**Background**

An education brand sells programmable robots to schools and has them made under contract. Teachers want a palm-sized wheeled robot kit with a forklift, so that children of eight and up can program it to fetch and stack small loads on a desk. The same base must also serve without the forklift.

**Goals**

- Carry 50 g straight along a level desk, with the load's middle 14 mm ahead of the fork's face.
- Pick loads up from the desk and raise them at least 55 mm, level within 2 degrees.
- Enter pallets with a clear opening 45 mm wide and 5 mm high.
- Drive at 0.2 to 0.35 m/s on fresh cells, so that a child can catch it, and turn on the spot when empty.
- Follow a printed black line 25 mm wide.
- Run for 8 hours on one set of household alkaline cells, at 4.5 V.

**Constraints**

- Volume: 10,000 sets a year.
- Size with the fork lowered: at most 180 mm long, 90 mm wide and 75 mm high, to fit the storage tray.
- Mass with cells and controller: at most 220 g.
- Controller: the BBC micro:bit card, 51.6 by 42 by 1.6 mm, with edge contacts for an 80-way socket at 1.27 mm. It goes in and out by hand, and its USB socket stays within reach.
- The wheels accept 4.8 mm toy-brick pins.
- The forklift comes off with a cross-head screwdriver and no soldering.
- Use: dry classrooms, smooth desks, rough handling. Reversed cells and stalled motors must do no harm.
- Safety: EN 71-1 and EN IEC 62115.
- The maker is a contract manufacturer of toys and small electronics. It has board assembly, plastic and rubber moulding, die casting, presswork, machining, printing, finishing and assembly, and the usual suppliers of motors, fasteners, bearings, cells and connectors.

The designer's answer:

**What 50 g does to a robot this small**

The load decides more than anything else. With at most 220 g to work with, a 50 g load held out in front will try to lift the driven wheels. So I want the heavy things at the back, and a lift that is light and reaches no further than it must.

The height limit settles the kind of lift. A vertical mast keeps the load level, but a carriage 25 mm tall that rises 55 mm needs guides 80 mm high, and the tray takes 75. A single swinging arm is low, but it tilts the load by its whole swing. A parallelogram stays low and keeps the fork level, so I take that.

Its links are 50 mm between pivots and swing from 36° below level, where the fork meets the floor, to 44° above. I stop the servo a degree or two short of each end: 50 × (sin 35° + sin 42°) = 62 mm of rise. Links of 40 mm over the same swing would give 50 mm, which is too little.

**Keeping wheels on the desk**

Two driven wheels and one support under the nose let the robot turn on the spot. The wheels are 42 mm across on a 70 mm track, and the nose support stands 55 mm ahead of them. The three cells lie over the wheel axis, where their 34 g presses on the tyres.

The worst position is with the links level, when the load hangs 68 mm ahead of the nose support. I estimate 190 g in all, with its centre 23 mm behind that support. The robot then tips at 190 × 23.3 / 68 = 65 g. With 50 g aboard, the tyres keep (4430 − 50 × 68) / 55 = 19 g and the nose carries about 220 g.

Nineteen grams on the tyres rules out a ball in a plain seat. It rubs at its full radius, so at a friction of 0.2 it drags 44 g. A roller on necks of 1.6 mm drags 0.2 × 220 × 0.8 / 6.5, about 5 g. The price is that it doesn't swivel and must skid when the robot turns. I give it a narrow crown, but whether that is enough stays open.

The roller is acetal, turned from rod because 13 mm is too thick to mould solid. It snaps into a moulded nylon fork, since unlike plastics run better together.

**The board is the frame**

A moulded chassis with a board on it would be one more piece to carry. The 1.6 mm FR4 board can do the job alone. The nose force of 2.2 N, 31 mm ahead of the 59 mm waist, bends it to 3 N/mm² at most, or a few more through the rows of socket holes.

The board carries the card socket, two line sensors 17 mm apart, headlamps, plugs and both gearmotors. A moulded ABS saddle with two screws from below holds each motor. A peg on each saddle locates the cell holder, which foam tape keeps in place.

The motors are geared for speed, not torque. Rolling takes about a thousandth of a newton metre in all, against 0.03 rated at each wheel. At 1:150 they turn 133 rpm on 5 V, so the robot does 0.29 m/s, or about 0.26 on 4.5 V.

**The lift and its pivots**

Raising 50 g needs 0.49 N × 0.05 m = 0.025 N m with the links level, and fork and carrier add less than 0.01. A 9 g servo gives about 0.07 rated and 0.2 at stall. It lies on its side and drives the lower left link through its aluminium horn.

The hard case is a fork jammed under a shelf with the links up. The stalled servo pushes 0.2 / (0.05 × cos 44°) = 5.6 N at the tine tips, 37 mm ahead of the front pivots. With pivots 16 mm apart, an upper link then pulls 5.6 × 37 / (16 × cos 44°) = 18 N, and a lower one takes up to 22 N. That is little for sheet metal. The servo's shaft runs in a plain plastic bore and takes the driven link's share, so a jam is to be tested there, and at the narrow strip below the fork's windows.

Play matters more than strength. Plain M3 screws in 3.2 mm holes would let the fork nod by 0.6 / 16, or 2.1°. So each of the seven idle pivots has a small flanged ball bearing on a steel post with 0.06 mm of play, which gives about 0.6° with the links level and 0.9° near the top. The bearings float 0.4 mm along their posts, so the two sides can't strain each other.

The links have a knee. A straight lower link at 36° down would pass 1.6 mm from the front edge of the baseplate's ear, measured to its centreline, and its half-width is 2.75. The knee lifts it clear by over 2 mm. It also sets the upper limit, where it reaches the eye of the link above.

All the lift's sheet parts are 5052-H32 aluminium, 1.5 mm thick. The servo's tab screws set that thickness for the servo base, and the rest share its sheet: there is no room for a collar behind them, and 1.5 mm gives an M2.5 thread 3.3 turns where 1 mm would give 2.2. At 10,000 sets progressive dies are worth making. The eyes are reamed for the bearings, and the carrier's post holes are drilled after bending, as they lie too near the bends to stay true.

Baseplate and servo base are two pieces, because the servo's front support, folded out of the same sheet, would use up the metal that the left upright stands on. Two half-sheared pegs between them keep the rear pivots in line.

**Power and leads**

Three AAA cells give 4.5 V. AA cells would last longer, but add some 35 g and bring the robot to about 225 g. Their holder would also cover the motor plugs.

A resettable fuse holds 1.1 A, and two transistors block reversed cells and switch the robot off. With all drives stalled the cells themselves limit the current to about 1.3 A. The cells' plug has a 2 mm pitch and the motors' 1.5, so they can't be swapped. The servo doesn't move with the arm, so its lead crosses no joint. The slack is gathered in loops between servo and card.

**Putting it together**

The board is soldered first, then takes motors, saddles, nose fork and roller, wheels with their tyres, cell holder and pillars. The lift is built apart. Posts go into their plates, and the servo is lowered between its supports from above, because its lead can't pass them sideways. The servo is centred before the horn goes on. The driven link and carrier follow, then the three other links, each slipped over two posts, and last the fork. Two M3 screws fix the lift to the pillars. To remove it, undo those two and pull the servo's plug.

**Check against the brief**

- 50 g carried straight: met on the estimated mass and balance, with the tipping point at 65 g in the worst position. The tyres' grip with 19 g on them is to be tested. The servo can swing fast enough to lift the wheels, so the board's helper controller must ramp its pulse, in firmware that the model doesn't include yet. A full swing then takes 1.5 s with a smooth start and stop, at most 0.05 × 0.67 × (3.14 / 1.5)² = 0.15 m/s², so 50 g acts like 51 g.
- Rise of 55 mm: met. The fork rises 62 mm, and a load on a pallet with a 5 mm opening 59 mm.
- Level within 2°: not yet shown. The bearings' play gives at most 0.9°, but the servo shaft's play, the spacing of the pivots and the bends of fork and carrier add to it. Their tolerances must be summed and held to the remaining 1.1° before release.
- Pallet opening: met. The tines span 37 mm of its 45, and lowered their tops are 2.3 mm above the desk, where it leaves 5.
- Speed: met, 0.26 to 0.29 m/s where 0.2 to 0.35 is asked.
- Turning when empty: to be tested. With the links level the nose carries 190 × 31.7 / 55 = 110 g and the tyres 80 g, so the tyres, which must also hold the axle against the nose's sideways drag, must grip 110 × √(55² + 35²) / (80 × 35) = 2.6 times as well as the acetal slides. If they don't, the nose needs a support that swivels. With a load the skidding nose limits it to about 15 g, which is the main weakness of this layout.
- Line following: to be tested.
- 8 hours on one set: missed in steady running. About 1 Ah at 0.5 A is 2 hours at best. Eight hours needs an average of 0.125 A, so mostly standing still. Driving throughout would take 0.5 × 8 = 4 Ah, more than even AA cells hold, so before release I ask the buyer: are 2 hours of driving at best enough, or may the robot outgrow its mass and size limits for bigger cells?
- Size: met, 153 by 81 by 64 mm with the fork lowered, against 180 by 90 by 75, and 162 long as the links pass level.
- Mass: about 190 g, to be confirmed on the scales.
- Controller card: met. It pushes into its socket, whose slot is 51.8 mm wide for the card's 51.6, with the USB socket at its top edge.
- Toy-brick pins: met, three holes of 4.9 mm in each wheel for the 4.8 mm pins.
- Removable forklift: met, by two cross-head screws and a plug. The base drives without it, still resting on its nose, as card, pillars and nose fork lie ahead of the axle.
- Reversed cells: blocked by the circuit, to be tested.
- Stalled motors: missed. The fuse trips only at 2.2 A, so it may not stop a stall at 1.3 A, and a stalled motor could get hot in a child's hands. Before release each wheel motor and the servo must get a resettable fuse of its own that carries normal running, yet trips below what that drive draws when all three are stalled at once. A stiff supply would give 1.9 A, of which each wheel motor takes 0.45 A and the servo 0.7 A. At the cells' 1.3 A that falls to about 0.45 × 1.3 / 1.9 = 0.31 A and 0.7 × 1.3 / 1.9 = 0.48 A, and the new fuses' own resistance lowers it further. Such a fuse trips at about twice the current it holds, which leaves little room. So the ratings have to be worked out from currents measured on the chosen motors and servo, running and stalled. The model still lacks these three fuses.
- Rough handling: to be tested.
- EN 71-1 and EN IEC 62115: to be tested.

design.py (build123d, millimetres) builds the pieces and their assembly, and ends with product, the parts list, where each made piece names the folder of its shop programs. Its other words: bodies: what moves as one, the first standing still; joins: how the copies of a body hold; joints: a tree, each at 0 in the pose drawn; loops: pins that close a linkage; couples: gears, screws, belts and cables; rolls: how it runs on the floor; springs: their two ends; cables: drawn only; order: each copy with the way it comes from, and how far; show: about six seconds of the product at work; along: threaded on before the wire is fixed; carries: the load of its use; yearly: how many are made in a year; spec: the ratings, loads, sizes and flows of such a product; drives: what moves each axis; tools: tool points with their payload; unit: two parts of one bought reducer or screw. Part 1 of 2:

FILE: design.py
from math import acos, atan2, cos, degrees, hypot, radians, sin, sqrt, tan

from build123d import *


# ---------------------------------------------------------------- standard parts
M3, M3_CLEAR, M25, M25_CLEAR = 3, 3.2, 2.5, 2.7
SCREW_L, WASHER_HEAD_D = 5, 7
TAPPER_D, TAPPER_L, TAPPER_PILOT, TAPPER_CLEAR = 2.2, 6.5, 1.75, 2.4
PITCH, PIN_W, PIN_HOLE, STRIP_H, PIN_TOP, PIN_TAIL = 2.54, 0.64, 1, 2.5, 8.5, 3  # 0.1 inch headers
PH_PITCH, PH_HOLE, PH_SIZE, PH_MATED = 2, 0.8, (5.9, 4.5, 6), 8  # JST PH, for the cells
ZH_PITCH, ZH_HOLE, ZH_SIZE, ZH_MATED = 1.5, 0.7, (4.5, 3.5, 4.5), 6  # JST ZH, for the motors, so that the cells' plug fits only its own socket
CELL_D, CELL_L = 10.3, 44.3  # IEC R03, which may be 9.8 to 10.5 by 43.3 to 44.5
BEARING_BORE, BEARING_D, BEARING_W, BEARING_FLANGE_D, BEARING_FLANGE_T = 5, 8, 2.5, 9.2, 0.6  # MF85ZZ
BEARING_RING_D, BEARING_RING_BORE, BEARING_BALL, BEARING_SHIELD, BEARING_BOND = 5.7, 7.4, 0.8, 0.15, 0.03
NUT_HOLE, NUT_D, NUT_H = 4.2, 5.5, 2  # solder-in nut M3
DRAFT = 0.6

# ---------------------------------------------------------------- wheels and motors
TYRE_R, TYRE_W, TRACK = 21, 9, 70
TREAD_COUNT, TREAD_W, TREAD_DEPTH, TREAD_SLANT, CROWN_DROP = 30, 0.8, 0.6, 28, 0.4
RIM_R, RIM_WALL = 18, 1.7
BEAD_H, BEAD_W, TYRE_STRETCH = 0.8, 2, 0.4
HUB_D, HUB_OUT, HUB_IN = 6.4, 5.5, 5
HUB_GRIP, CRUSH_RING, CRUSH_W = 5, 0.2, 1.2  # the bore's straight length, and the ring in it that the shaft crushes
SPOKE_W, SPOKE_COUNT, SPOKE_SPLAY, BOSS_CIRCLE_R = 1.2, 6, 11, 10
BROW_W, BROW_H, RIM_EDGE = 0.9, 0.7, 0.6
BIG_BOSS_D, STUD_HOLE, STUD_SEAT, STUD_SEAT_DEPTH = 7.6, 4.9, 5.8, 0.8  # takes a 4.8 toy-brick pin
SMALL_BOSS_D, SMALL_BOSS_HOLE = 5.4, 3
SHAFT_D, SHAFT_FLAT, SHAFT_L, SHAFT_ROUND, SHAFT_PRESS = 3, 2.5, 10, 2, 0.02  # N20 gearmotor
MOTOR_W, MOTOR_H, CAN_L, GEARBOX_L, MOTOR_FACE_X = 12, 10, 15, 9, 29
GEARBOX_PLATES = [(-9, -8), (-5.6, -4.8), (-0.8, 0)]
MOTOR_TAG_Y, MOTOR_TAG_L = 3.5, 1.5
SADDLE_X, SADDLE_L, SADDLE_WALL, SADDLE_EAR_Y, SADDLE_EAR_D, SADDLE_EAR_H = 16.5, 13.6, 1.5, 9.8, 5.6, 5.5
SADDLE_KEY_L, SADDLE_KEY_H, SADDLE_TAIL, SADDLE_EDGE = 2.2, 0.9, 4, 0.6
SADDLE_PEG_D, SADDLE_PEG_H, SADDLE_PEG_PLAY = 2.4, 3.2, 0.3  # locates the cell holder

# ---------------------------------------------------------------- chassis board
BOARD_T, BOARD_TOP = 1.6, TYRE_R - MOTOR_H / 2
BOARD_UNDER = BOARD_TOP - BOARD_T
BOARD_HALF, BOARD_NOSE, BOARD_NOSE_HALF, BOARD_SHOULDER, BOARD_WAIST = 40.5, -60.5, 20.5, -24, 29.5
BOARD_TAIL, BOARD_TAIL_CUT = 24.5, 5
PILLAR_X, PILLAR_Y, PILLAR_H, PILLAR_AF = 28, -44.5, 15, 4.7
SPARE_HOLE = (25, -17.5)
CARD_Y, CARD_Z, CARD_W, CARD_H, CARD_T = -25, 19.5, 51.6, 42, 1.6  # BBC micro:bit
CARD_RINGS, CARD_RING_Z, CARD_BUTTON, CARD_LAMP_PITCH, CARD_LAMP_Z = (-21.6, -11.4, 0, 11.4, 21.6), 7.5, (20, 21), 4, 20
SOCKET_SIZE, SOCKET_WAYS, SOCKET_PITCH, SOCKET_ROWS, SOCKET_HOLE = (56.5, 6.5, 9), 40, 1.27, (-2.4, -0.8, 0.8, 2.4), 0.6
LAMP_X, LAMP_Y, LAMP_Z, LAMP_LEG = 21, -46.5, 3.1, 3
SERVO_PORTS, SIGNAL_PORTS = (37.3, -30.5), (-35.8, -30.5)
KEY_AT, BUZZER_SWITCH_AT = (33.3, -40.3), (-34.3, -40.3)
SENSOR_X, SENSOR_Y, SENSOR_SIZE, SENSOR_PINS = 8.5, -37.5, (4.9, 6.4, 6.5), (2.54, 2.8)  # ITR20001/T
PLUG_Y, CELL_PLUG_X, MOTOR_PLUG_X = 19.5, -19, 7
RANGER_Y, I2C_Y = -38, -33

# ---------------------------------------------------------------- nose roller
ROLLER_Y, ROLLER_R, ROLLER_END_D, ROLLER_HALF, ROLLER_CONE = -55, 6.5, 3, 16, 22
ROLLER_AXLE_D = 1.6  # necked, so that it rolls lightly under a loaded fork
ROLLER_CROWN, ROLLER_SHOULDER_R, ROLLER_CONE_END, ROLLER_PLAY = 4, 2.1, 11.7, 0.25
NOSE_HALF, NOSE_ARM_T, NOSE_TOE = 14.7, 1.8, 4.8
NOSE_WALL, NOSE_WALL_H, NOSE_BACK, NOSE_CORNER, NOSE_NOTCH = 1.5, 6, 13.5, 6, (9, 3.5)
NOSE_BOSS, NOSE_BOSS_D, NOSE_RIB = (7, 8), 4.6, 1.2
CLIP_BARB, CLIP_LIP, CLIP_SLIT, CLIP_ROOT, JAW_T, JAW_END = 0.75, 2.4, 1, 2.3, 1.4, 5  # the front jaw springs 0.5 as the axle goes in
NOSE_FRONT = 1.5 * CLIP_SLIT + JAW_T
ROLLER_DROP = BOARD_UNDER - ROLLER_R

# ---------------------------------------------------------------- cell holder, a stock one for three AAA cells
HOLDER_L, HOLDER_W, HOLDER_H, HOLDER_Y, HOLDER_WALL, HOLDER_CORNER = 52.5, 37, 13, -3, 1.5, 4
HOLDER_SIDE_H, HOLDER_CLIP_FROM, HOLDER_CLIP_TO, GUSSET_L, GUSSET_H = 4, 8, 23.5, 5, 11
CELL_PITCH, CELL_Z = 12, HOLDER_WALL + CELL_D / 2
BAY_R, BAY_MOUTH, DIVIDER_L, DIVIDER_T, DIVIDER_H = 5.35, 9.4, 14, 1, 6  # each bay closes over the thinnest cell
FINGER_X, FINGER_L, FINGER_T = (16.5, 10.5), 5, 0.9  # for the middle cell and the outer ones, staggered so that each has room to spring
RAMP_W, RAMP_H = 4, 1  # leads a cell's pip over the plus contact
EYELET_D, EYELET_HEAD_D, EYELET_HEAD_H, EYELET_STAR_D, EYELET_RECESS_D, EYELET_RECESS = 3, 4.6, 0.8, 5.2, 7, 0.5
CONTACT_T, CONTACT_W, TAG_W, TAG_L = 0.3, 6, 2.5, 10
SPRING_WIRE, SPRING_COILS, SPRING_FOOT_D, SPRING_TIP_D = 0.6, 3.5, 7, 4.6
SPRING_FREE = 8
CONTACT_X = HOLDER_L / 2 - HOLDER_WALL - CONTACT_T
SPRING_FITTED = 2 * CONTACT_X - EYELET_HEAD_H - CELL_L
PAD_SIZE, PAD_HOLE = (46, 13.5, 2), 4
PAD_Z = BOARD_TOP + MOTOR_H + SADDLE_WALL
HOLDER_Z = PAD_Z + PAD_SIZE[2]

# ---------------------------------------------------------------- fork kit
T = 1.5
BEND_R = T
COLLAR_D, COLLAR_H = M3 + T, 0.6  # tapped collars, as high as the metal of the 2.5 core hole gives: 4.2 turns that bear 1.5 kN
POST_HOLE, POST_KNURL = 4.2, 0.25  # straight knurl of pitch 0.5; its crests bite even on the wide side of a punched hole
POST_COLLAR_D, POST_COLLAR_H, POST_EDGE = 6.2, 1.1, 0.3  # collar and screw head can touch only the bearing's inner ring
POST_PLAY, POST_FLOAT = 0.06, 0.4  # the bearings slide on the posts, so that the four links can't strain each other
POST_D, POST_L = BEARING_BORE - POST_PLAY, POST_COLLAR_H + BEARING_W + POST_FLOAT
DECK_Z = BOARD_TOP + PILLAR_H
PIVOT_Y, PIVOT_Z, PIVOT_GAP, CHEEK_X = -51, 42.5, 16, 17
LINK_L, LINK_W, LINK_EYE_R, LINK_KNEE, LINK_HOLE, LINK_HOLE_PITCH = 50, 5.5, 5.3, (13.5, 4), 3, 10
LINK_DROP = 30
LIFT_RANGE = [-6, 74]  # from the floor to where the lower links' knees reach the upper links' eyes; the controller stops short of both
FRONT_Y, FRONT_Z = PIVOT_Y - LINK_L * cos(radians(LINK_DROP)), PIVOT_Z - LINK_L * sin(radians(LINK_DROP))
POST_X = CHEEK_X + T
BEARING_X = POST_X + POST_COLLAR_H + POST_FLOAT / 2
PLAIN_X = BEARING_X + BEARING_FLANGE_T
DRIVEN_X = BEARING_X + BEARING_W - BEARING_FLANGE_T - T
UPRIGHT_R, UPRIGHT_SHOULDER_Z, UPRIGHT_SLOT_W = 5, 45.5, 2.5
UPRIGHT_SLOTS = [((-57, 54), (-69, 43.5)), ((-57, 47), (-66.5, 39.5))]
DECK_FRONT, DECK_REAR, DECK_RIGHT, EAR_FRONT, EAR_ROOT, EAR_TIP, EAR_KNEE = -75.5, -40.5, -13, -62, 24, 35.5, -48
DECK_NOTCH, ARM_REAR, DISC_ROOM, RELIEF = (-0.5, 6.5, -70.5), -64, 10.3, 1
DECK_HOLES = [(-4.5, -71.3), (10.3, -72.3)]
DECK_SLOTS, DECK_SLOT_W, PILLAR_SLOT = [(15, 25.5, -51.5), (12, 20.5, -57.3)], 2.5, 3.5
DECK_WINDOW = (4, -58, 6, 12)
BASE_FRONT = -74.5
BASE_X = -7.5
BASE_SCREWS = [(BASE_X, -58.5), (BASE_X, -51)]
BASE_PEGS, PEG_D, PEG_H, PEG_PLAY = [(BASE_X, -65), (BASE_X, -44.5)], 2, 0.8, 0.1  # half-sheared in the baseplate; they keep the rear pivots in line
CARRIER_FRONT, CARRIER_EDGE, CARRIER_SLOT, CARRIER_NOTCH = 6.8, 4.5, (13, 4), (9, 1.5)
FORK_SCREW_X, FORK_SCREW_Z, FORK_HOLE_PITCH, FORK_HOLES = 7.5, 15, 5, 5
FORK_W, FORK_TOP, FORK_BOTTOM, FORK_EAR_R, FORK_CORNER = 42.5, -1.3, -23.5, 4, 3.5
FORK_WINDOW, FORK_WINDOW_Z = (7, 7.5), (-7.5, -17.2)
TINE_W, TINE_PITCH, TINE_Z, TINE_REACH, TINE_POINT = 7, 15, -28, 30.8, 4.5

# ---------------------------------------------------------------- servo and output disc
SERVO_SEAT_X, SERVO_L, SERVO_W, SERVO_NOSE = 3, 22.5, 12, 5.5
SERVO_BELOW, SERVO_ABOVE, SERVO_DOME, SERVO_CAP, SERVO_TAB_L, SERVO_TAB_T, SERVO_HOLES = 15, 6.5, 10.5, 4.5, 32, 2, 28
SERVO_SEAM, SERVO_NOTCH, SERVO_NOTCH_H, CASE_SCREW_INSET = 0.25, 2.7, 1, 1.4
CASE_SCREW_D, CASE_SCREW_L = 1.2, 14
SERVO_MID = SERVO_NOSE - SERVO_L / 2
SERVO_SCREWS = [(PIVOT_Y + SERVO_MID + s * SERVO_HOLES / 2, PIVOT_Z) for s in (-1, 1)]
DRIVER_HOLE = 4.8  # in the left upright, before the servo's front screw
SERVO_WALL, IDLER_X, SERVO_MOTOR_X = 0.7, -6, -11.8
SERVO_STAGES = [(0.9, 4.9), (1.3, 4.7), (1.2, 4.8), (1.35, 4.65)]  # pitch radii of pinion and wheel
SERVO_DECK, GEAR_STEP, GEAR_PIN_D = 1.5, 1.2, 1.2
SPLINE_D, SPLINE_ROOT, SPLINE_TEETH, SPLINE_TOP, SPLINE_L = 4.8, 4.4, 20, 14, 3
DISC_D, DISC_T, DISC_PCD, DISC_HUB_D, DISC_SEAT_D, DISC_SEAT = 19, 3.5, 14, 7, 4.8, 1
DISC_WEB = DRIVEN_X - SERVO_SEAT_X - SPLINE_TOP
DISC_H = DISC_WEB + SPLINE_L
DISC_HOLES = [(x * DISC_PCD / 2, y * DISC_PCD / 2) for x, y in ((1, 0), (0, 1), (-1, 0), (0, -1))]
DRIVEN_BOSS_R, DRIVEN_HEAD_W, DRIVEN_HOLE = 5, 6.4, 5
KNEE_ANGLE = degrees(atan2(LINK_KNEE[1], LINK_KNEE[0]))
PLUG_H, WIRE_D = 14, 1.2
LOOP_CENTRE, LOOP_R = (1, -35.5, 41), 4.2
LOOPS = [(165, 3, 17), (95, 6, 18), (56, 6, 20), (27, 7, 20), (2, 7, 21)]  # slack of the servo lead: direction, inner and outer reach

BASE = (Align.CENTER, Align.CENTER, Align.MIN)
HANGING = (Align.CENTER, Align.CENTER, Align.MAX)
STANDING = (Align.CENTER, Align.MIN)
SIDES = (1, -1)


def rounded(corners):
    """A face through (x, y, radius) corners."""
    with BuildSketch(mode=Mode.PRIVATE) as face:
        with BuildLine():
            Polyline([c[:2] for c in corners], close=True)
        make_face()
        for x, y, radius in corners:
            if radius:
                fillet(face.vertices().sort_by_distance((x, y, 0))[0], radius)
    return face.sketch if face.face().normal_at().Z > 0 else Sketch([-face.face()])


def slot(a, b, width):
    """A round-ended bar between two centres."""
    with BuildSketch(mode=Mode.PRIVATE) as bar:
        SlotCenterPoint(((a[0] + b[0]) / 2, (a[1] + b[1]) / 2), b, width)
    return bar.sketch


def facing(side, x, y, z, turn=0):
    """A place whose +z points out of the robot's left (1) or right (-1) side, with +y up."""
    return Location(Plane((side * x, y, z), x_dir=(0, side, 0), z_dir=(side, 0, 0))) * Rot(0, 0, turn)


def bend(plane, corner, toward, start, end):
    """A right-angled bend, drawn on plane about its centre, in the quadrant toward; from start to end along the plane's normal."""
    with BuildPart(mode=Mode.PRIVATE) as arc:
        with BuildSketch(plane.offset(start)):
            with Locations(corner):
                Circle(BEND_R + T)
                Circle(BEND_R, mode=Mode.SUBTRACT)
                Rectangle(2 * T + BEND_R, 2 * T + BEND_R, align=[Align.MIN if s > 0 else Align.MAX for s in toward], mode=Mode.INTERSECT)
        extrude(amount=end - start)
    return arc.part


def collar():
    """An extruded collar, standing on the sheet's face."""
    with BuildPart(mode=Mode.PRIVATE) as ring:
        Cylinder(COLLAR_D / 2, COLLAR_H, align=BASE)
    return ring.part


def upright_corners(front, foot):
    """Front edge, slope and round top that both uprights share, in (y, z)."""
    top = (PIVOT_Y, PIVOT_Z + PIVOT_GAP)
    dy, dz = top[0] - front, top[1] - UPRIGHT_SHOULDER_Z
    slope = atan2(dz, dy) + atan2(UPRIGHT_R, sqrt(dy * dy + dz * dz - UPRIGHT_R**2))
    rear = PIVOT_Y + UPRIGHT_R
    return [(front, foot, 0), (front, UPRIGHT_SHOULDER_Z, 3), (rear, UPRIGHT_SHOULDER_Z + (rear - front) * tan(slope), UPRIGHT_R)]


# ================================================================ fork kit
def make_baseplate():
    """Deck with swept ears and the left upright. Origin: on its underside, between the pillars."""
    root, foot = CHEEK_X - BEND_R, DECK_Z + T + BEND_R
    notch_from, notch_to, notch_y = DECK_NOTCH
    ear = [(EAR_ROOT, EAR_FRONT, 2), (EAR_TIP, EAR_KNEE, 2), (EAR_TIP, DECK_REAR - 2.5, 1), (EAR_TIP - 2.5, DECK_REAR, 1)]
    outline = [(DECK_RIGHT, DECK_FRONT, 1.5), (notch_from, DECK_FRONT, 1.5), (notch_from, notch_y, 2), (notch_to, notch_y, 2), (notch_to, DECK_FRONT, 1.5),
               (root, DECK_FRONT, 0), (root, ARM_REAR, 0), (root - 2 * RELIEF, ARM_REAR, 0.9), (root - 2 * RELIEF, EAR_FRONT, 0.9),
               *ear, *[(-x, y, r) for x, y, r in reversed(ear)], (DECK_RIGHT, EAR_FRONT, 1.5)]
    deck = Plane.XY.shift_origin((0, -PILLAR_Y, 0))
    side = Plane((CHEEK_X, -PILLAR_Y, -DECK_Z), x_dir=(0, 1, 0), z_dir=(1, 0, 0))
    with BuildPart() as plate:
        with BuildSketch(deck):
            add(rounded(outline))
            with Locations(*DECK_HOLES, *BASE_SCREWS):
                Circle(M3_CLEAR / 2, mode=Mode.SUBTRACT)
            with Locations(DECK_WINDOW[:2]):
                RectangleRounded(*DECK_WINDOW[2:], 1, mode=Mode.SUBTRACT)
            for s in SIDES:
                add(slot((s * PILLAR_X, PILLAR_Y), (s * (PILLAR_X + PILLAR_SLOT), PILLAR_Y), M3_CLEAR), mode=Mode.SUBTRACT)
                for x0, x1, y in DECK_SLOTS:
                    add(slot((s * x0, y), (s * x1, y), DECK_SLOT_W), mode=Mode.SUBTRACT)
        extrude(amount=T)
        add(bend(Plane.XZ, (root, T + BEND_R), (1, -1), PILLAR_Y - ARM_REAR, PILLAR_Y - DECK_FRONT))
        with BuildSketch(side) as arm:
            add(rounded([*upright_corners(DECK_FRONT, foot), (PIVOT_Y + UPRIGHT_R, PIVOT_Z + 4, 0), (PIVOT_Y - 7, PIVOT_Z + 4, 0), (ARM_REAR, PIVOT_Z - 2, 2), (ARM_REAR, foot, 0)]))
            with Locations((PIVOT_Y, PIVOT_Z)):
                Circle(DISC_ROOM, mode=Mode.SUBTRACT)
            with Locations(SERVO_SCREWS[0]):
                Circle(DRIVER_HOLE / 2, mode=Mode.SUBTRACT)
            for tip in ((PIVOT_Y + UPRIGHT_R, PIVOT_Z + 9, 0), (PIVOT_Y - DISC_ROOM, PIVOT_Z + 1, 0)):
                fillet(arm.vertices().sort_by_distance(tip)[0], 1)
        extrude(amount=T)
        with Locations(side), Locations((PIVOT_Y, PIVOT_Z + PIVOT_GAP)):
            Cylinder(POST_HOLE / 2, T, align=BASE, mode=Mode.SUBTRACT)
        with Locations(deck), Locations(*BASE_PEGS):
            Cylinder(PEG_D / 2, T + PEG_H, align=BASE)
            Cylinder(PEG_D / 2, PEG_H, align=BASE, mode=Mode.SUBTRACT)
    return plate.part


def make_servo_base():
    """Floor with the right upright and two posts for the servo's tabs. Origin: on its underside, below the servo's axis."""
    floor_z, middle = DECK_Z + T, PIVOT_Y + SERVO_MID
    foot, rear, upright_rear = floor_z + T + BEND_R, 2 * middle - BASE_FRONT, PIVOT_Y + UPRIGHT_R
    right, left = BEND_R - CHEEK_X, SERVO_SEAT_X - T - BEND_R
    posts = [(BASE_FRONT, middle - SERVO_L / 2 - 0.25), (middle + SERVO_L / 2 + 0.25, rear)]
    floor = Plane.XY.shift_origin((0, -PIVOT_Y, 0))
    side = Plane((0, -PIVOT_Y, -floor_z), x_dir=(0, 1, 0), z_dir=(1, 0, 0))
    with BuildPart() as base:
        with BuildSketch(floor):
            add(rounded([(right, BASE_FRONT, 0), (left, BASE_FRONT, 0), (left, posts[0][1], 0), (left - 2 * RELIEF, posts[0][1], 0.9), (left - 2 * RELIEF, posts[1][0], 0.9), (left, posts[1][0], 0),
                         (left, rear, 0), (right + 2 * RELIEF, rear, 2), (right + 2 * RELIEF, upright_rear, 0.9), (right, upright_rear, 0)]))
            with Locations(DECK_HOLES[0]):
                Circle(M3_CLEAR / 2, mode=Mode.SUBTRACT)
            with Locations(*BASE_PEGS):
                Circle((PEG_D + PEG_PLAY) / 2, mode=Mode.SUBTRACT)
        extrude(amount=T)
        with Locations(floor.offset(T)), Locations(*BASE_SCREWS):
            add(collar())
            Cylinder(M3 / 2, 2 * T, mode=Mode.SUBTRACT)
        add(bend(Plane.XZ, (right, T + BEND_R), (-1, -1), PIVOT_Y - upright_rear, PIVOT_Y - BASE_FRONT))
        with BuildSketch(side.offset(-CHEEK_X - T)):
            add(rounded([*upright_corners(BASE_FRONT, foot), (upright_rear, foot, 0)]))
            for a, b in UPRIGHT_SLOTS:
                add(slot(a, b, UPRIGHT_SLOT_W), mode=Mode.SUBTRACT)
            with Locations((PIVOT_Y, PIVOT_Z), (PIVOT_Y, PIVOT_Z + PIVOT_GAP)):
                Circle(POST_HOLE / 2, mode=Mode.SUBTRACT)
        extrude(amount=T)
        for y0, y1 in posts:
            add(bend(Plane.XZ, (left, T + BEND_R), (1, -1), PIVOT_Y - y1, PIVOT_Y - y0))
        with BuildSketch(side.offset(SERVO_SEAT_X - T)):
            for y0, y1 in posts:
                add(rounded([(y0, foot, 0), (y1, foot, 0), (y1, PIVOT_Z + SERVO_W / 2, 1), (y0, PIVOT_Z + SERVO_W / 2, 2)] if y0 < middle else
                            [(y0, foot, 0), (y1, foot, 0), (y1, PIVOT_Z + SERVO_W / 2, 2), (y0, PIVOT_Z + SERVO_W / 2, 1)]))
            with Locations(*SERVO_SCREWS):
                Circle(M25 / 2, mode=Mode.SUBTRACT)
        extrude(amount=T)
    return base.part


def link_shank():
    """Knee, shank and front eye that all four links share; the rear pivot is the origin and the front one lies on -x."""
    knee, eye = Vector(-LINK_KNEE[0], LINK_KNEE[1]), Vector(-LINK_L, 0)
    with BuildSketch(mode=Mode.PRIVATE) as shank:
        with BuildLine():
            FilletPolyline((0, 0), knee, eye, radius=3 * LINK_W)
        trace(line_width=LINK_W)
        with Locations(eye):
            Circle(LINK_EYE_R)
    return shank.sketch, [eye + (knee - eye).normalized() * LINK_HOLE_PITCH * k for k in (1, 2, 3)]


def make_plain_link():
    shank, holes = link_shank()
    with BuildPart() as link:
        with BuildSketch() as outline:
            add(shank)
            Circle(LINK_EYE_R)
            fillet([v for v in outline.vertices() if LINK_EYE_R + 0.01 > min(hypot(v.X, v.Y), hypot(v.X + LINK_L, v.Y)) and -LINK_L < v.X < 0], 1.5)
            with Locations(*holes, Vector(-LINK_HOLE_PITCH, 0).rotate(Axis.Z, -KNEE_ANGLE)):
                Circle(LINK_HOLE / 2, mode=Mode.SUBTRACT)
            with Locations((0, 0), (-LINK_L, 0)):
                Circle((BEARING_D + BEARING_BOND) / 2, mode=Mode.SUBTRACT)
        extrude(amount=T)
    return link.part


def make_driven_link():
    shank, holes = link_shank()
    screws = [Vector(s * DISC_PCD / 2, 0).rotate(Axis.Z, -KNEE_ANGLE) for s in SIDES]
    with BuildPart() as link:
        with BuildSketch() as outline:
            add(shank)
            add(slot(tuple(screws[0])[:2], tuple(screws[1])[:2], DRIVEN_HEAD_W))
            Circle(DRIVEN_BOSS_R)
            fillet([v for v in outline.vertices() if abs(hypot(v.X, v.Y) - DRIVEN_BOSS_R) < 0.01 or (abs(hypot(v.X + LINK_L, v.Y) - LINK_EYE_R) < 0.01 and v.X > -LINK_L)], 1.5)
            with Locations(*holes):
                Circle(LINK_HOLE / 2, mode=Mode.SUBTRACT)
            with Locations(*screws):
                Circle(M3_CLEAR / 2, mode=Mode.SUBTRACT)
            Circle(DRIVEN_HOLE / 2, mode=Mode.SUBTRACT)
            with Locations((-LINK_L, 0)):
                Circle((BEARING_D + BEARING_BOND) / 2, mode=Mode.SUBTRACT)
        extrude(amount=T)
    return link.part


def make_carrier():
    """Shallow U between the links' front ends. Origin: the middle of the lower pivot axis."""
    low, high, half, root = -CARRIER_EDGE, PIVOT_GAP + CARRIER_EDGE, CHEEK_X - BEND_R, T + BEND_R - CARRIER_FRONT
    notch_w, notch_h = CARRIER_NOTCH
    back = Plane.XZ.offset(CARRIER_FRONT - T)
    with BuildPart() as carrier:
        with BuildSketch(back):
            add(rounded([(-half, low, 0), (-notch_w / 2 - notch_h, low, 1), (-notch_w / 2, low + notch_h, 1), (notch_w / 2, low + notch_h, 1), (notch_w / 2 + notch_h, low, 1), (half, low, 0), (half, high, 0), (-half, high, 0)]))
            with Locations((0, PIVOT_GAP / 2)):
                SlotOverall(*CARRIER_SLOT, mode=Mode.SUBTRACT)
            with Locations((0, FORK_SCREW_Z), (0, PIVOT_GAP - FORK_SCREW_Z)):
                Circle(LINK_HOLE / 2, mode=Mode.SUBTRACT)
        extrude(amount=T)
        with Locations(back), Locations(*[(s * FORK_SCREW_X, z) for s in SIDES for z in (FORK_SCREW_Z, PIVOT_GAP - FORK_SCREW_Z)]):
            add(collar(), rotation=(180, 0, 0))
            Cylinder(M3 / 2, 2 * T, mode=Mode.SUBTRACT)
        for s in SIDES:
            add(bend(Plane.XY, (s * half, root), (s, -1), low, high))
            with BuildSketch(Plane.YZ.offset(s * CHEEK_X)):
                add(rounded([(root, low, 0), (CARRIER_EDGE, low, 4), (CARRIER_EDGE, high, 4), (root, high, 0)]))
                with Locations((0, 0), (0, PIVOT_GAP)):
                    Circle(POST_HOLE / 2, mode=Mode.SUBTRACT)
            extrude(amount=s * T)
    return carrier.part


def post_corners():
    """The post's outside, (radius, z), from the shank's end to the journal's."""
    shank, collar_r, journal = (POST_HOLE + POST_KNURL) / 2, POST_COLLAR_D / 2, POST_D / 2
    return [(POST_HOLE / 2 - 0.1, -T), (shank, POST_EDGE - T), (shank, 0), (collar_r, 0), (collar_r, POST_COLLAR_H), (journal, POST_COLLAR_H), (journal, POST_L - POST_EDGE), (journal - POST_EDGE, POST_L)]


def make_pivot_post():
    """Knurled shank, collar and bearing journal, tapped through. Origin: on the sheet's outer face."""
    with BuildPart() as post:
        with BuildSketch(Plane.XZ):
            Polygon((M3 / 2, -T), *post_corners(), (M3 / 2, POST_L), align=None)
        revolve(axis=Axis.Z)
    return post.part


def make_fork():
    """Pierced back with three tines. Origin: on its back face, between the two screws."""
    root_z, root_y, tines = TINE_Z + T + BEND_R, -T - BEND_R, (-TINE_PITCH, 0, TINE_PITCH)
    roots = [c for x in tines for c in ((x - TINE_W / 2, FORK_BOTTOM, 0.75), (x - TINE_W / 2, root_z, 0), (x + TINE_W / 2, root_z, 0), (x + TINE_W / 2, FORK_BOTTOM, 0.75))]
    with BuildPart() as fork:
        with BuildSketch(Plane.XZ) as back:
            add(rounded([(-FORK_W / 2, FORK_TOP, FORK_CORNER), (-FORK_W / 2, FORK_BOTTOM, 1.9), *roots, (FORK_W / 2, FORK_BOTTOM, 1.9), (FORK_W / 2, FORK_TOP, FORK_CORNER)]))
            with Locations(*[(s * FORK_SCREW_X, 0) for s in SIDES]):
                Circle(FORK_EAR_R)
            fillet([v for v in back.vertices() if abs(v.Y - FORK_TOP) < 0.01 and abs(v.X) < FORK_SCREW_X + FORK_EAR_R], 0.8)
            with Locations(*[(s * FORK_SCREW_X, -k * FORK_HOLE_PITCH) for s in SIDES for k in range(FORK_HOLES)]):
                Circle(M3_CLEAR / 2, mode=Mode.SUBTRACT)
            with Locations(*[(x, z) for x in tines for z in FORK_WINDOW_Z]):
                RectangleRounded(*FORK_WINDOW, 1, mode=Mode.SUBTRACT)
        extrude(amount=T)
        for x in tines:
            add(bend(Plane.YZ, (root_y, root_z), (1, -1), x - TINE_W / 2, x + TINE_W / 2))
        with BuildSketch(Plane.XY.offset(TINE_Z)):
            with Locations(*[(x, 0) for x in tines]):
                add(rounded([(-TINE_W / 2, root_y, 0), (-TINE_W / 2, TINE_POINT - TINE_REACH, 5), (0, -TINE_REACH, 1), (TINE_W / 2, TINE_POINT - TINE_REACH, 5), (TINE_W / 2, root_y, 0)]))
        extrude(amount=T)
    return fork.part


# ================================================================ base
def board_corners():
    half = [(BOARD_NOSE_HALF, BOARD_NOSE, 5), (BOARD_HALF, BOARD_NOSE + BOARD_HALF - BOARD_NOSE_HALF + 1, 5), (BOARD_HALF, BOARD_SHOULDER, 3), (BOARD_WAIST, BOARD_SHOULDER, 1),
            (BOARD_WAIST, BOARD_TAIL - BOARD_TAIL_CUT, 3), (BOARD_WAIST - BOARD_TAIL_CUT, BOARD_TAIL, 3)]
    return half + [(-x, y, r) for x, y, r in reversed(half)]


def grid(at, across, along, pitch=(PITCH, PITCH)):
    return [(at[0] + (i - (across - 1) / 2) * pitch[0], at[1] + (j - (along - 1) / 2) * pitch[1]) for i in range(across) for j in range(along)]


PILLARS = [(s * PILLAR_X, PILLAR_Y) for s in SIDES]
SPARE_HOLES = [(s * SPARE_HOLE[0], SPARE_HOLE[1]) for s in SIDES]
SADDLE_SCREWS = [(s * SADDLE_X, t * SADDLE_EAR_Y) for s in SIDES for t in SIDES]
NOSE_SCREWS = [(s * NOSE_BOSS[0], ROLLER_Y + NOSE_BOSS[1]) for s in SIDES]
LAMPS = [(s * LAMP_X, LAMP_Y) for s in SIDES]
SENSORS = [(s * SENSOR_X, SENSOR_Y) for s in SIDES]
POWER_SOCKET = (CELL_PLUG_X, PLUG_Y)
MOTOR_SOCKETS = [(s * MOTOR_PLUG_X, PLUG_Y) for s in SIDES]
SOCKET_PINS = [((k - (SOCKET_WAYS - 1) / 2) * SOCKET_PITCH, SOCKET_ROWS[2 * face + k % 2]) for face in (0, 1) for k in range(SOCKET_WAYS)]


def make_chassis_board():
    """The bare board. Origin: on its underside, below the middle of the wheel axis."""
    holes = {M3_CLEAR: PILLARS, NUT_HOLE: SPARE_HOLES, TAPPER_CLEAR: SADDLE_SCREWS + NOSE_SCREWS,
             PIN_HOLE: grid(SERVO_PORTS, 2, 3) + grid(SIGNAL_PORTS, 3, 3) + grid((0, RANGER_Y), 4, 1) + grid((0, I2C_Y), 4, 1),
             ZH_HOLE: [p for at in MOTOR_SOCKETS for p in grid(at, 2, 1, (ZH_PITCH, 0))],
             PH_HOLE: grid(POWER_SOCKET, 2, 1, (PH_PITCH, 0)) + [p for at in LAMPS for p in grid(at, 2, 1)] + [p for at in SENSORS for p in grid(at, 2, 2, SENSOR_PINS)],
             SOCKET_HOLE: [(x, CARD_Y + y) for x, y in SOCKET_PINS]}
    with BuildPart() as board:
        with BuildSketch():
            add(rounded(board_corners()))
            for d, places in holes.items():
                with Locations(*places):
                    Circle(d / 2, mode=Mode.SUBTRACT)
        extrude(amount=BOARD_T)
    return board.part


def make_wheel():
    """Origin: on the axis in the tyre's middle plane, where the mould parts; +z is outward."""
    half, lean, inner = TYRE_W / 2, tan(radians(DRAFT)), RIM_R - RIM_WALL
    big, small = PolarLocations(BOSS_CIRCLE_R, SPOKE_COUNT // 2, 180), PolarLocations(BOSS_CIRCLE_R, SPOKE_COUNT // 2)
    with BuildSketch() as bosses:
        with big:
            Circle(BIG_BOSS_D / 2)
        with small:
            Circle(SMALL_BOSS_D / 2)
    with BuildSketch() as ribs:
        with PolarLocations(0, SPOKE_COUNT):
            Rectangle(BOSS_CIRCLE_R - 1.5, SPOKE_W, align=(Align.MIN, Align.CENTER))
        fillet(ribs.vertices().sort_by_distance((0, 0, 0))[:SPOKE_COUNT], HUB_D / 2 - SPOKE_W)  # the blends between the spokes make the hub
        for s in SIDES:
            with PolarLocations(BOSS_CIRCLE_R, SPOKE_COUNT, s * SPOKE_SPLAY):
                Rectangle(inner + 0.5 - BOSS_CIRCLE_R, SPOKE_W, align=(Align.MIN, Align.CENTER))
    with BuildSketch(Plane.XY.offset(half)) as brows:  # raised arcs that close each pair of ribs at the rim
        Circle(inner + BROW_W + 0.2)
        Circle(inner + 0.1, mode=Mode.SUBTRACT)
        with PolarLocations(0, SPOKE_COUNT):
            Rectangle(RIM_R, 2 * inner * sin(radians(SPOKE_SPLAY)) + SPOKE_W + 0.4, align=(Align.MIN, Align.CENTER), mode=Mode.INTERSECT)
    with BuildSketch() as bores:
        with big:
            Circle(STUD_HOLE / 2)
        with small:
            Circle(SMALL_BOSS_HOLE / 2)
    with BuildPart() as wheel:
        for web in (bosses, ribs):
            extrude(web.sketch, HUB_OUT + 1, both=True, taper=DRAFT)
        extrude(brows.sketch, BROW_H + 0.3, taper=5)
        with BuildSketch(Plane.XZ):  # the web's faces
            Polygon((0, -HUB_IN), (HUB_D / 2 + 0.5, -HUB_IN), (HUB_D / 2 + 1.5, -half), (inner + BROW_W, -half), (inner + BROW_W, half), (inner + BROW_W - 0.4, half + BROW_H), (BOSS_CIRCLE_R + 4, HUB_OUT), (0, HUB_OUT), align=None)
        revolve(axis=Axis.Z, mode=Mode.INTERSECT)
        with BuildSketch(Plane.XZ):  # rim, with the bead that keeps the tyre
            with BuildLine():
                Polyline((inner, 0), (inner + half * lean, half), (RIM_R - RIM_EDGE, half), (RIM_R - (half - 1) * lean, half - RIM_EDGE), (RIM_R, BEAD_W / 2), (RIM_R + BEAD_H - 0.1, BEAD_W / 2 - 0.3), (RIM_R + BEAD_H, 0))
                mirror(about=Plane.XZ)
            make_face()
        revolve(axis=Axis.Z)
        extrude(bores.sketch, HUB_OUT, both=True, taper=-DRAFT, mode=Mode.SUBTRACT)
        with Locations((0, 0, HUB_OUT)), PolarLocations(BOSS_CIRCLE_R, SPOKE_COUNT // 2, 180):
            Cone(STUD_SEAT / 2 - 0.05, STUD_SEAT / 2, STUD_SEAT_DEPTH, align=HANGING, mode=Mode.SUBTRACT)
        for s in SIDES:
            extrude(d_section(CRUSH_RING), CRUSH_W / 2, dir=(0, 0, s), taper=-degrees(atan2(CRUSH_RING - SHAFT_PRESS, CRUSH_W + 0.1)), mode=Mode.SUBTRACT)
            extrude(Pos(0, 0, s * CRUSH_W / 2) * d_section(SHAFT_PRESS), (HUB_GRIP - CRUSH_W) / 2, dir=(0, 0, s), mode=Mode.SUBTRACT)
            extrude(Pos(0, 0, s * HUB_GRIP / 2) * d_section(SHAFT_PRESS), HUB_OUT, dir=(0, 0, s), taper=-2 * DRAFT, mode=Mode.SUBTRACT)
        with Locations((0, 0, -HUB_IN)):  # lead-in; its floor stops on the end of the shaft's flat
            Cone(SHAFT_D / 2 + 0.4, SHAFT_D / 2 + 0.1, MOTOR_FACE_X + SHAFT_ROUND - TRACK / 2 + HUB_IN, align=BASE, mode=Mode.SUBTRACT)
    return wheel.part


def d_section(less=0):
    """The N20's 3 mm shaft, flatted to 2.5."""
    with BuildSketch(mode=Mode.PRIVATE) as section:
        Circle((SHAFT_D - less) / 2)
        with Locations((0, SHAFT_FLAT - (SHAFT_D + less) / 2)):
            Rectangle(SHAFT_D, SHAFT_D, align=(Align.CENTER, Align.MIN), mode=Mode.SUBTRACT)
    return section.sketch


def make_tyre():
    half, seat, shoulder = TYRE_W / 2, RIM_R - TYRE_STRETCH, TYRE_R - CROWN_DROP
    with BuildPart() as tyre:
        with BuildSketch(Plane.XZ) as section:
            with BuildLine():
                Polyline((seat + BEAD_H + 0.1, 0), (seat + BEAD_H + 0.1, BEAD_W / 2 - 0.2), (seat, BEAD_W / 2 + 0.1), (seat, half - 0.8), (RIM_R + 0.1, half), (shoulder, half))
                RadiusArc((shoulder, half), (TYRE_R, 0.3), ((half - 0.3) ** 2 + CROWN_DROP**2) / (2 * CROWN_DROP))
                Polyline((TYRE_R, 0.3), (TYRE_R - TREAD_DEPTH, 0.25), (TYRE_R - TREAD_DEPTH, 0))
                mirror(about=Plane.XZ)
            make_face()
        revolve(axis=Axis.Z)
        for s in SIDES:  # two staggered rows of slanted grooves
            with PolarLocations(TYRE_R - TREAD_DEPTH - 0.15, TREAD_COUNT, s * 90 / TREAD_COUNT):
                with Locations(Location((0, 0, s * (half / 2 + 0.3)), (s * TREAD_SLANT, 0, 0))):
                    Box(2, TREAD_W, half + 1.3, align=(Align.MIN, Align.CENTER, Align.CENTER), mode=Mode.SUBTRACT)
    return tyre.part


def pilot_hole(depth):
    """Pilot for a tapping screw that enters at z = 0."""
    with BuildPart(mode=Mode.PRIVATE) as hole:
        Cylinder(TAPPER_PILOT / 2, depth, align=BASE)
        Cone(TAPPER_D / 2 + 0.1, TAPPER_PILOT / 2, 0.4, align=BASE)
    return hole.part


def saddle_body():
    """The saddle's outside. Origin: on the board, between its screws; the gearbox lies toward +x."""
    with BuildPart(mode=Mode.PRIVATE) as body:
        with BuildSketch():
            with Locations((-SADDLE_TAIL / 2, 0)):
                Rectangle(SADDLE_L + SADDLE_TAIL, MOTOR_W + 2 * SADDLE_WALL + 0.2)
        extrude(amount=MOTOR_H + SADDLE_WALL, taper=DRAFT)
        fillet(body.edges().filter_by(Axis.X).group_by(Axis.Z)[-1], SADDLE_EDGE)
        with BuildSketch():
            SlotCenterToCenter(2 * SADDLE_EAR_Y, SADDLE_EAR_D, rotation=90)
        extrude(amount=SADDLE_EAR_H, taper=1)
        with Locations((0, 0, MOTOR_H + SADDLE_WALL)):
            Cone(SADDLE_PEG_D / 2, SADDLE_PEG_D / 2 - SADDLE_PEG_H * tan(radians(DRAFT)), SADDLE_PEG_H, align=BASE)
        chamfer(body.faces().sort_by(Axis.Z)[-1].edges(), 0.4)
    return body.part


def make_motor_saddle():
    lean, key_x = MOTOR_H * tan(radians(DRAFT)), SADDLE_L / 2 - SADDLE_KEY_L
    with BuildPart() as saddle:
        add(saddle_body())
        for x0, x1, less in ((-SADDLE_L, key_x, 0), (0, SADDLE_L, SADDLE_KEY_H)):  # motor seat, then the key between the gearbox plates
            with BuildSketch():
                with Locations(((x0 + x1) / 2, 0)):
                    Rectangle(x1 - x0, MOTOR_W + 2 * (lean - less))
            extrude(amount=MOTOR_H - less, taper=DRAFT, mode=Mode.SUBTRACT)
        with Locations(*[(0, s * SADDLE_EAR_Y) for s in SIDES]):
            add(pilot_hole(SADDLE_EAR_H), mode=Mode.SUBTRACT)
    return saddle.part


def nose_outline(inset=0):
    half, back, cut = NOSE_HALF - inset, NOSE_BACK - inset, NOSE_CORNER - 0.6 * inset
    front = -NOSE_TOE - 2 * inset
    return rounded([(-half, front, 0), (half, front, 0), (half, back - cut, 0), (half - cut, back, 0), (cut - half, back, 0), (-half, back - cut, 0)])


def clip_section():
    """The axle's round seat, the slit ahead of it that frees the front jaw, and that jaw's barb and lead-in, in (y, z)."""
    mouth, seat = ROLLER_DROP + CLIP_LIP + 0.9, (ROLLER_AXLE_D + ROLLER_PLAY) / 2
    ledge = ROLLER_DROP + seat
    with BuildSketch(mode=Mode.PRIVATE) as clip:
        with Locations((0, ROLLER_DROP)):
            Circle(seat)
        add(slot((-CLIP_SLIT, CLIP_ROOT), (-CLIP_SLIT, ROLLER_DROP - CLIP_SLIT / 2), CLIP_SLIT))
        Polygon((-seat, ROLLER_DROP - 0.3), (0, ROLLER_DROP), (seat, ROLLER_DROP), (seat, ledge + 0.4), (seat + 0.6, mouth), (-seat - 0.5, mouth),
                (CLIP_BARB - seat, ledge + 0.4), (CLIP_BARB - seat, ledge), (-seat, ledge), align=None)
        fillet(clip.vertices().sort_by_distance((-CLIP_SLIT / 2, ROLLER_DROP - seat, 0))[0], 0.15)
    return clip.sketch


def nose_side():
    """Side view, in (y, z): a slim jaw with its toe ahead of the axle, a low wall behind it."""
    lip = ROLLER_DROP + CLIP_LIP
    return rounded([(-NOSE_FRONT, 0, 0), (NOSE_BACK + 1, 0, 0), (NOSE_BACK + 1, NOSE_WALL_H, 0), (4.2, NOSE_WALL_H, 1), (3.2, lip, 1), (-3.2, lip, 1.5),
                    (-NOSE_TOE, ROLLER_DROP - 0.5, 2), (-NOSE_FRONT - 0.1, JAW_END, 1.5)])


def nose_body():
    """The nose fork before its clips are cored. Origin: on the board, over the roller's axis; +z points to the floor."""
    lip, bosses = ROLLER_DROP + CLIP_LIP, Locations(*[(s * NOSE_BOSS[0], NOSE_BOSS[1]) for s in SIDES])
    with BuildPart(mode=Mode.PRIVATE) as body:
        extrude(nose_outline(), lip, taper=DRAFT)
        extrude(Pos(0, 0, NOSE_WALL) * nose_outline(NOSE_ARM_T), lip, taper=-DRAFT, mode=Mode.SUBTRACT)
        with BuildSketch():  # room for the roller's crown
            with Locations((0, NOSE_NOTCH[1])):
                RectangleRounded(NOSE_NOTCH[0], NOSE_BACK, 2, align=(Align.CENTER, Align.MAX))
        extrude(amount=NOSE_WALL, taper=-3, mode=Mode.SUBTRACT)
        with BuildSketch(Plane.XY.offset(NOSE_WALL)):
            with bosses:
                Circle(NOSE_BOSS_D / 2)
        extrude(amount=NOSE_WALL_H - NOSE_WALL, taper=DRAFT)
        with BuildSketch(Plane.XY.offset(NOSE_WALL)):
            with bosses:
                Rectangle(NOSE_RIB, NOSE_BACK - NOSE_BOSS[1] - NOSE_ARM_T / 2, align=(Align.CENTER, Align.MIN))
        extrude(amount=NOSE_WALL_H - NOSE_WALL, taper=DRAFT)
        extrude(Plane.YZ * nose_side(), NOSE_HALF + 1, both=True, mode=Mode.INTERSECT)
        with bosses:
            add(pilot_hole(NOSE_WALL_H), mode=Mode.SUBTRACT)
    return body.part


def make_nose_fork():
    with BuildPart() as fork:
        add(nose_body())
        with BuildSketch(Plane.YZ):
            add(clip_section())
        extrude(amount=NOSE_HALF + 1, both=True, mode=Mode.SUBTRACT)
    return fork.part


def roller_corners():
    """Half the roller's section, (radius, z), from one end to where the crown's arc begins."""
    knob, shoulder = NOSE_HALF + ROLLER_PLAY, NOSE_HALF - NOSE_ARM_T - ROLLER_PLAY
    return [(ROLLER_END_D / 2 - 0.3, ROLLER_HALF), (ROLLER_END_D / 2, ROLLER_HALF - 0.3), (ROLLER_END_D / 2, knob), (ROLLER_AXLE_D / 2, knob),
            (ROLLER_AXLE_D / 2, shoulder), (ROLLER_SHOULDER_R, shoulder), (ROLLER_SHOULDER_R, ROLLER_CONE_END),
            (ROLLER_R - ROLLER_CROWN * (1 - cos(radians(ROLLER_CONE))), ROLLER_CROWN * sin(radians(ROLLER_CONE)))]


def make_nose_roller():
    half = roller_corners()
    with BuildPart() as roller:
        with BuildSketch(Plane.XZ):
            with BuildLine():
                Polyline((0, 0), (0, ROLLER_HALF), *half)
                RadiusArc(half[-1], (ROLLER_R, 0), ROLLER_CROWN)
                mirror(about=Plane.XZ)
            make_face()
        revolve(axis=Axis.Z)
    return roller.part


def make_foam_tape():
    with BuildPart() as pad:
        with BuildSketch():
            RectangleRounded(*PAD_SIZE[:2], 2)
            with GridLocations(2 * SADDLE_X, 0, 2, 1):
                Circle(PAD_HOLE / 2, mode=Mode.SUBTRACT)
        extrude(amount=PAD_SIZE[2])
    return pad.part


# ================================================================ bought parts
def screw(d, length, head_d, head_h, washer_d=0):
    """A cross-recessed pan head screw, with or without a washer head."""
    with BuildPart() as part:
        Cylinder(head_d / 2, head_h, align=BASE)
        fillet(part.edges().sort_by(Axis.Z)[-1], head_h * 0.55)
        if washer_d:
            flange = Cylinder(washer_d / 2, 0.6, align=BASE)
            fillet(part.edges().sort_by_distance(flange.vertices().sort_by(Axis.Z)[-1]).filter_by(GeomType.CIRCLE)[0], 0.3)
        Cylinder(d / 2, length, align=HANGING)
        chamfer(part.edges().sort_by(Axis.Z)[0], 0.12 * d)
        for plane in (Plane.XZ, Plane.YZ):
            with BuildSketch(plane):
                Polygon((-0.2 * d, 0.3 * head_h), (0.2 * d, 0.3 * head_h), (0.65 * d, head_h), (-0.65 * d, head_h), align=None)
            extrude(amount=0.15 * d, both=True, mode=Mode.SUBTRACT)
    return part.part


def make_screw_m3():
    return screw(M3, SCREW_L, 5.4, 2.6, WASHER_HEAD_D)


def make_screw_m25():
    return screw(M25, SCREW_L, 4.4, 1.7)


def make_tapping_screw():
    return screw(TAPPER_D, TAPPER_L, 4.2, 1.8)


def make_pillar():
    with BuildPart() as pillar:
        with BuildSketch():
            RegularPolygon(PILLAR_AF / 2, 6, major_radius=False)
        extrude(amount=PILLAR_H)
        Hole(M3 / 2)
    return pillar.part


def make_board_nut():
    """Origin: on the board's underside, with the pilot toward -z."""
    with BuildPart() as nut:
        Cylinder(NUT_D / 2, NUT_H, align=BASE)
        Cylinder(NUT_HOLE / 2 - 0.05, BOARD_T - 0.2, align=HANGING)
        Cylinder(M3 / 2, 2 * NUT_H, mode=Mode.SUBTRACT)
    return nut.part


def make_bearing_inner_ring():
    with BuildPart() as ring:
        Cylinder(BEARING_RING_D / 2, BEARING_W, align=BASE)
        with Locations((0, 0, BEARING_W / 2)):  # the row of balls
            Cylinder(BEARING_RING_D / 2 + BEARING_BALL, BEARING_BALL)
        Hole(BEARING_BORE / 2)
    return ring.part


def make_bearing_outer_ring():
    """With its two shields; the flange lies toward z = 0."""
    with BuildPart() as ring:
        Cylinder(BEARING_D / 2, BEARING_W, align=BASE)
        chamfer(ring.edges().sort_by(Axis.Z)[-1], 0.15)
        Cylinder(BEARING_FLANGE_D / 2, BEARING_FLANGE_T, align=BASE)
        Hole(BEARING_RING_D / 2 + 0.1)
        with Locations((0, 0, 0), (0, 0, BEARING_W)):
            Cylinder(BEARING_RING_BORE / 2, 2 * BEARING_SHIELD, mode=Mode.SUBTRACT)
        with Locations((0, 0, BEARING_W / 2)):
            Cylinder(BEARING_RING_D / 2 + BEARING_BALL + 0.02, BEARING_BALL + 0.04, mode=Mode.SUBTRACT)
    return ring.part


CELLS, PLUS_SIDES = (-CELL_PITCH, 0, CELL_PITCH), (1, -1, 1)
TAGS = [(1, CELL_PITCH), (-1, -CELL_PITCH)]  # the ends of the series: plus at the rear left, minus at the front right


def bay_finger(cell, side, thickness):
    """A wall beside a cell that curves over it as far as the bay's mouth, in (y, z)."""
    angle = acos(BAY_MOUTH / 2 / BAY_R)
    at = lambda radius, turn: (cell + side * radius * cos(turn), CELL_Z + radius * sin(turn))
    with BuildSketch(mode=Mode.PRIVATE) as finger:
        with BuildLine():
            for radius in (BAY_R, BAY_R + thickness):
                ThreePointArc(at(radius, 0), at(radius, angle / 2), at(radius, angle))
            Line(at(BAY_R, angle), at(BAY_R + thickness, angle))
            Polyline(at(BAY_R, 0), (cell + side * BAY_R, HOLDER_WALL), (cell + side * (BAY_R + thickness), HOLDER_WALL), at(BAY_R + thickness, 0))
        make_face()
    return finger.sketch

def make_cell_holder():
    """Origin: the middle of its underside."""
    end, side_t = HOLDER_L / 2 - HOLDER_WALL, HOLDER_W / 2 - CELL_PITCH - BAY_R
    with BuildPart() as holder:
        with BuildSketch(Plane.YZ):
            Rectangle(HOLDER_W, HOLDER_SIDE_H, align=STANDING)
            with Locations((0, HOLDER_WALL)):
                RectangleRounded(HOLDER_W - 2 * side_t, HOLDER_H, HOLDER_SIDE_H - HOLDER_WALL, align=STANDING, mode=Mode.SUBTRACT)
        extrude(amount=end, both=True)
        for s in SIDES:
            with BuildSketch(Plane.YZ.offset(s * end)):  # end wall
                Rectangle(HOLDER_W, HOLDER_H, align=STANDING)
            extrude(amount=HOLDER_WALL, dir=(s, 0, 0))
            for t in SIDES:  # clips and fingers
                for cell, side, x0, x1, thickness in ((t * CELL_PITCH, t, HOLDER_CLIP_FROM, HOLDER_CLIP_TO, side_t),
                                                      (0, t, FINGER_X[0] - FINGER_L / 2, FINGER_X[0] + FINGER_L / 2, FINGER_T),
                                                      (t * CELL_PITCH, -t, FINGER_X[1] - FINGER_L / 2, FINGER_X[1] + FINGER_L / 2, FINGER_T)):
                    extrude(Plane.YZ.offset(s * x0) * bay_finger(cell, side, thickness), x1 - x0, dir=(s, 0, 0))
                with BuildSketch(Plane.XZ.offset(t * CELL_PITCH / 2)):  # gusset, with a way for the contact strip
                    add(rounded([(s * end, HOLDER_WALL, 0), (s * end, GUSSET_H, 0), (s * (end - GUSSET_L), DIVIDER_H, 0), (s * (end - GUSSET_L), HOLDER_WALL, 0)]))
                    with Locations((s * end, CELL_Z)):
                        Rectangle(2 * CONTACT_T + 0.2, CONTACT_W + 0.2, mode=Mode.SUBTRACT)
                extrude(amount=DIVIDER_T / 2, both=True)
        with Locations((0, 0, HOLDER_WALL)), GridLocations(0, CELL_PITCH, 1, 2):
            Box(DIVIDER_L, DIVIDER_T, DIVIDER_H - HOLDER_WALL, align=BASE)
        for s, y in zip(PLUS_SIDES, CELLS):
            with BuildSketch(Plane.XZ.offset(-y)):
                foot = CELL_Z + CONTACT_W / 2 + 0.1
                add(rounded([(s * end, HOLDER_H, 0), (s * (end - RAMP_H), foot, 0), (s * end, foot, 0)]))
            extrude(amount=RAMP_W / 2, both=True)
        with BuildSketch(Plane.YZ):
            RectangleRounded(HOLDER_W, HOLDER_H, HOLDER_CORNER, align=STANDING)
        extrude(amount=HOLDER_L, both=True, mode=Mode.INTERSECT)
        for face in holder.faces().sort_by(Axis.X)[::len(holder.faces()) - 1]:
            fillet(face.edges(), 0.4)
        with Locations(*[facing(s, HOLDER_L / 2, y, CELL_Z) for s in SIDES for y in CELLS]):
            Cylinder(EYELET_RECESS_D / 2, EYELET_RECESS, align=HANGING, mode=Mode.SUBTRACT)
            Cylinder(EYELET_D / 2 + 0.05, HOLDER_WALL, align=HANGING, mode=Mode.SUBTRACT)
        with Locations(*[(s * (end - 0.6), y, 0) for s, y in TAGS]):  # slots for the solder tags
            Box(1.2, TAG_W + 0.5, HOLDER_WALL, align=BASE, mode=Mode.SUBTRACT)
        with Locations(*[(s * SADDLE_X, -HOLDER_Y, 0) for s in SIDES]):  # mounting holes
            Cylinder((SADDLE_PEG_D + SADDLE_PEG_PLAY) / 2, HOLDER_WALL, align=BASE, mode=Mode.SUBTRACT)
    return holder.part


def make_contact_strip():
    with BuildPart() as strip:
        with BuildSketch():
            SlotCenterToCenter(CELL_PITCH, CONTACT_W)
            with GridLocations(CELL_PITCH, 0, 2, 1):
                Circle(EYELET_D / 2 + 0.05, mode=Mode.SUBTRACT)
        extrude(amount=CONTACT_T)
    return strip.part


def make_solder_tag():
    with BuildPart() as tag:
        with BuildSketch():
            Circle(CONTACT_W / 2)
            add(slot((0, 0), (0, TAG_W / 2 - TAG_L), TAG_W))
            Circle(EYELET_D / 2 + 0.05, mode=Mode.SUBTRACT)
            with Locations((0, TAG_W / 2 - TAG_L)):
                Circle(0.6, mode=Mode.SUBTRACT)
        extrude(amount=CONTACT_T)
    return tag.part


def eyelet_shank(start):
    """From the head's underside at z = start, through contact and wall, to six petals rolled over outside."""
    grip = CONTACT_T + HOLDER_WALL - EYELET_RECESS
    with BuildPart(mode=Mode.PRIVATE) as shank:
        with Locations((0, 0, start)):
            Cylinder(EYELET_D / 2, grip + 0.5 - start, align=BASE)
        with Locations((0, 0, grip)), PolarLocations(EYELET_D / 2 - 0.3, 6):
            Box((EYELET_STAR_D - EYELET_D) / 2 + 0.3, 1.1, 0.6, align=(Align.MIN, Align.CENTER, Align.MIN))
        Cylinder(EYELET_D / 2 - 0.5, 2 * grip, align=BASE, mode=Mode.SUBTRACT)
    return shank.part


def make_eyelet():
    """The plus contact, as set: its domed head lies inside the holder, below z = 0."""
    with BuildPart() as eyelet:
        with BuildSketch(Plane.XZ):
            add(rounded([(0, 0, 0), (0, -EYELET_HEAD_H, 0), (EYELET_HEAD_D / 4, -EYELET_HEAD_H, 1.5), (EYELET_HEAD_D / 2, -0.1, 0), (EYELET_HEAD_D / 2, 0, 0)]))
        revolve(axis=Axis.Z)
        add(eyelet_shank(0))
    return eyelet.part


def make_spring_eyelet():
    """As set: its flat head clinches the spring's eye to the contact."""
    with BuildPart() as eyelet:
        with Locations((0, 0, -SPRING_WIRE)):
            Cylinder(EYELET_HEAD_D / 2, CONTACT_T, align=HANGING)
        add(eyelet_shank(-SPRING_WIRE))
    return eyelet.part


def make_contact_spring():
    """As fitted: an eye round the eyelet's shank, half a turn outward, the cone, and a flat tip on the cell."""
    eye, low, high = (EYELET_D + SPRING_WIRE) / 2 + 0.05, SPRING_WIRE / 2, SPRING_FITTED - SPRING_WIRE / 2
    knots = [(0, eye, low), (0.75, eye, low), (1.25, SPRING_FOOT_D / 2, low), (1.25 + SPRING_COILS, SPRING_TIP_D / 2, high), (1.75 + SPRING_COILS, SPRING_TIP_D / 4, high)]
    points = []
    for a, b in zip(knots, knots[1:]):
        steps = round(8 * (b[0] - a[0]))
        for k in range(bool(points), steps + 1):
            turns, radius, z = (u + (v - u) * k / steps for u, v in zip(a, b))
            points.append(Vector(radius, 0, z).rotate(Axis.Z, 360 * turns))
    with BuildPart() as spring:
        with BuildLine() as wire:
            Spline(points)
        with BuildSketch(Plane(wire.line @ 0, z_dir=wire.line % 0)):
            Circle(SPRING_WIRE / 2)
        sweep(path=wire.line)
    return spring.part


def make_cell():
    with BuildPart() as cell:
        Cylinder(CELL_D / 2, CELL_L - 1.2, align=BASE)
        chamfer(cell.edges().filter_by(GeomType.CIRCLE), 0.4)
        Cylinder(1.85, CELL_L, align=BASE)
    return cell.part


def make_motor_can():
    """N20 gearmotor; the gearbox's front face is z = 0."""
    with BuildPart() as can:
        with BuildSketch(Plane.XY.offset(-GEARBOX_L)):
            Circle(MOTOR_W / 2)
            Rectangle(MOTOR_W, MOTOR_H, mode=Mode.INTERSECT)
        extrude(amount=-CAN_L)
        with Locations((0, 0, -GEARBOX_L - CAN_L)):
            Cylinder(2.2, 1, align=HANGING)
            with GridLocations(2 * MOTOR_TAG_Y, 0, 2, 1):
                Box(0.3, 1.5, MOTOR_TAG_L, align=HANGING)
    return can.part
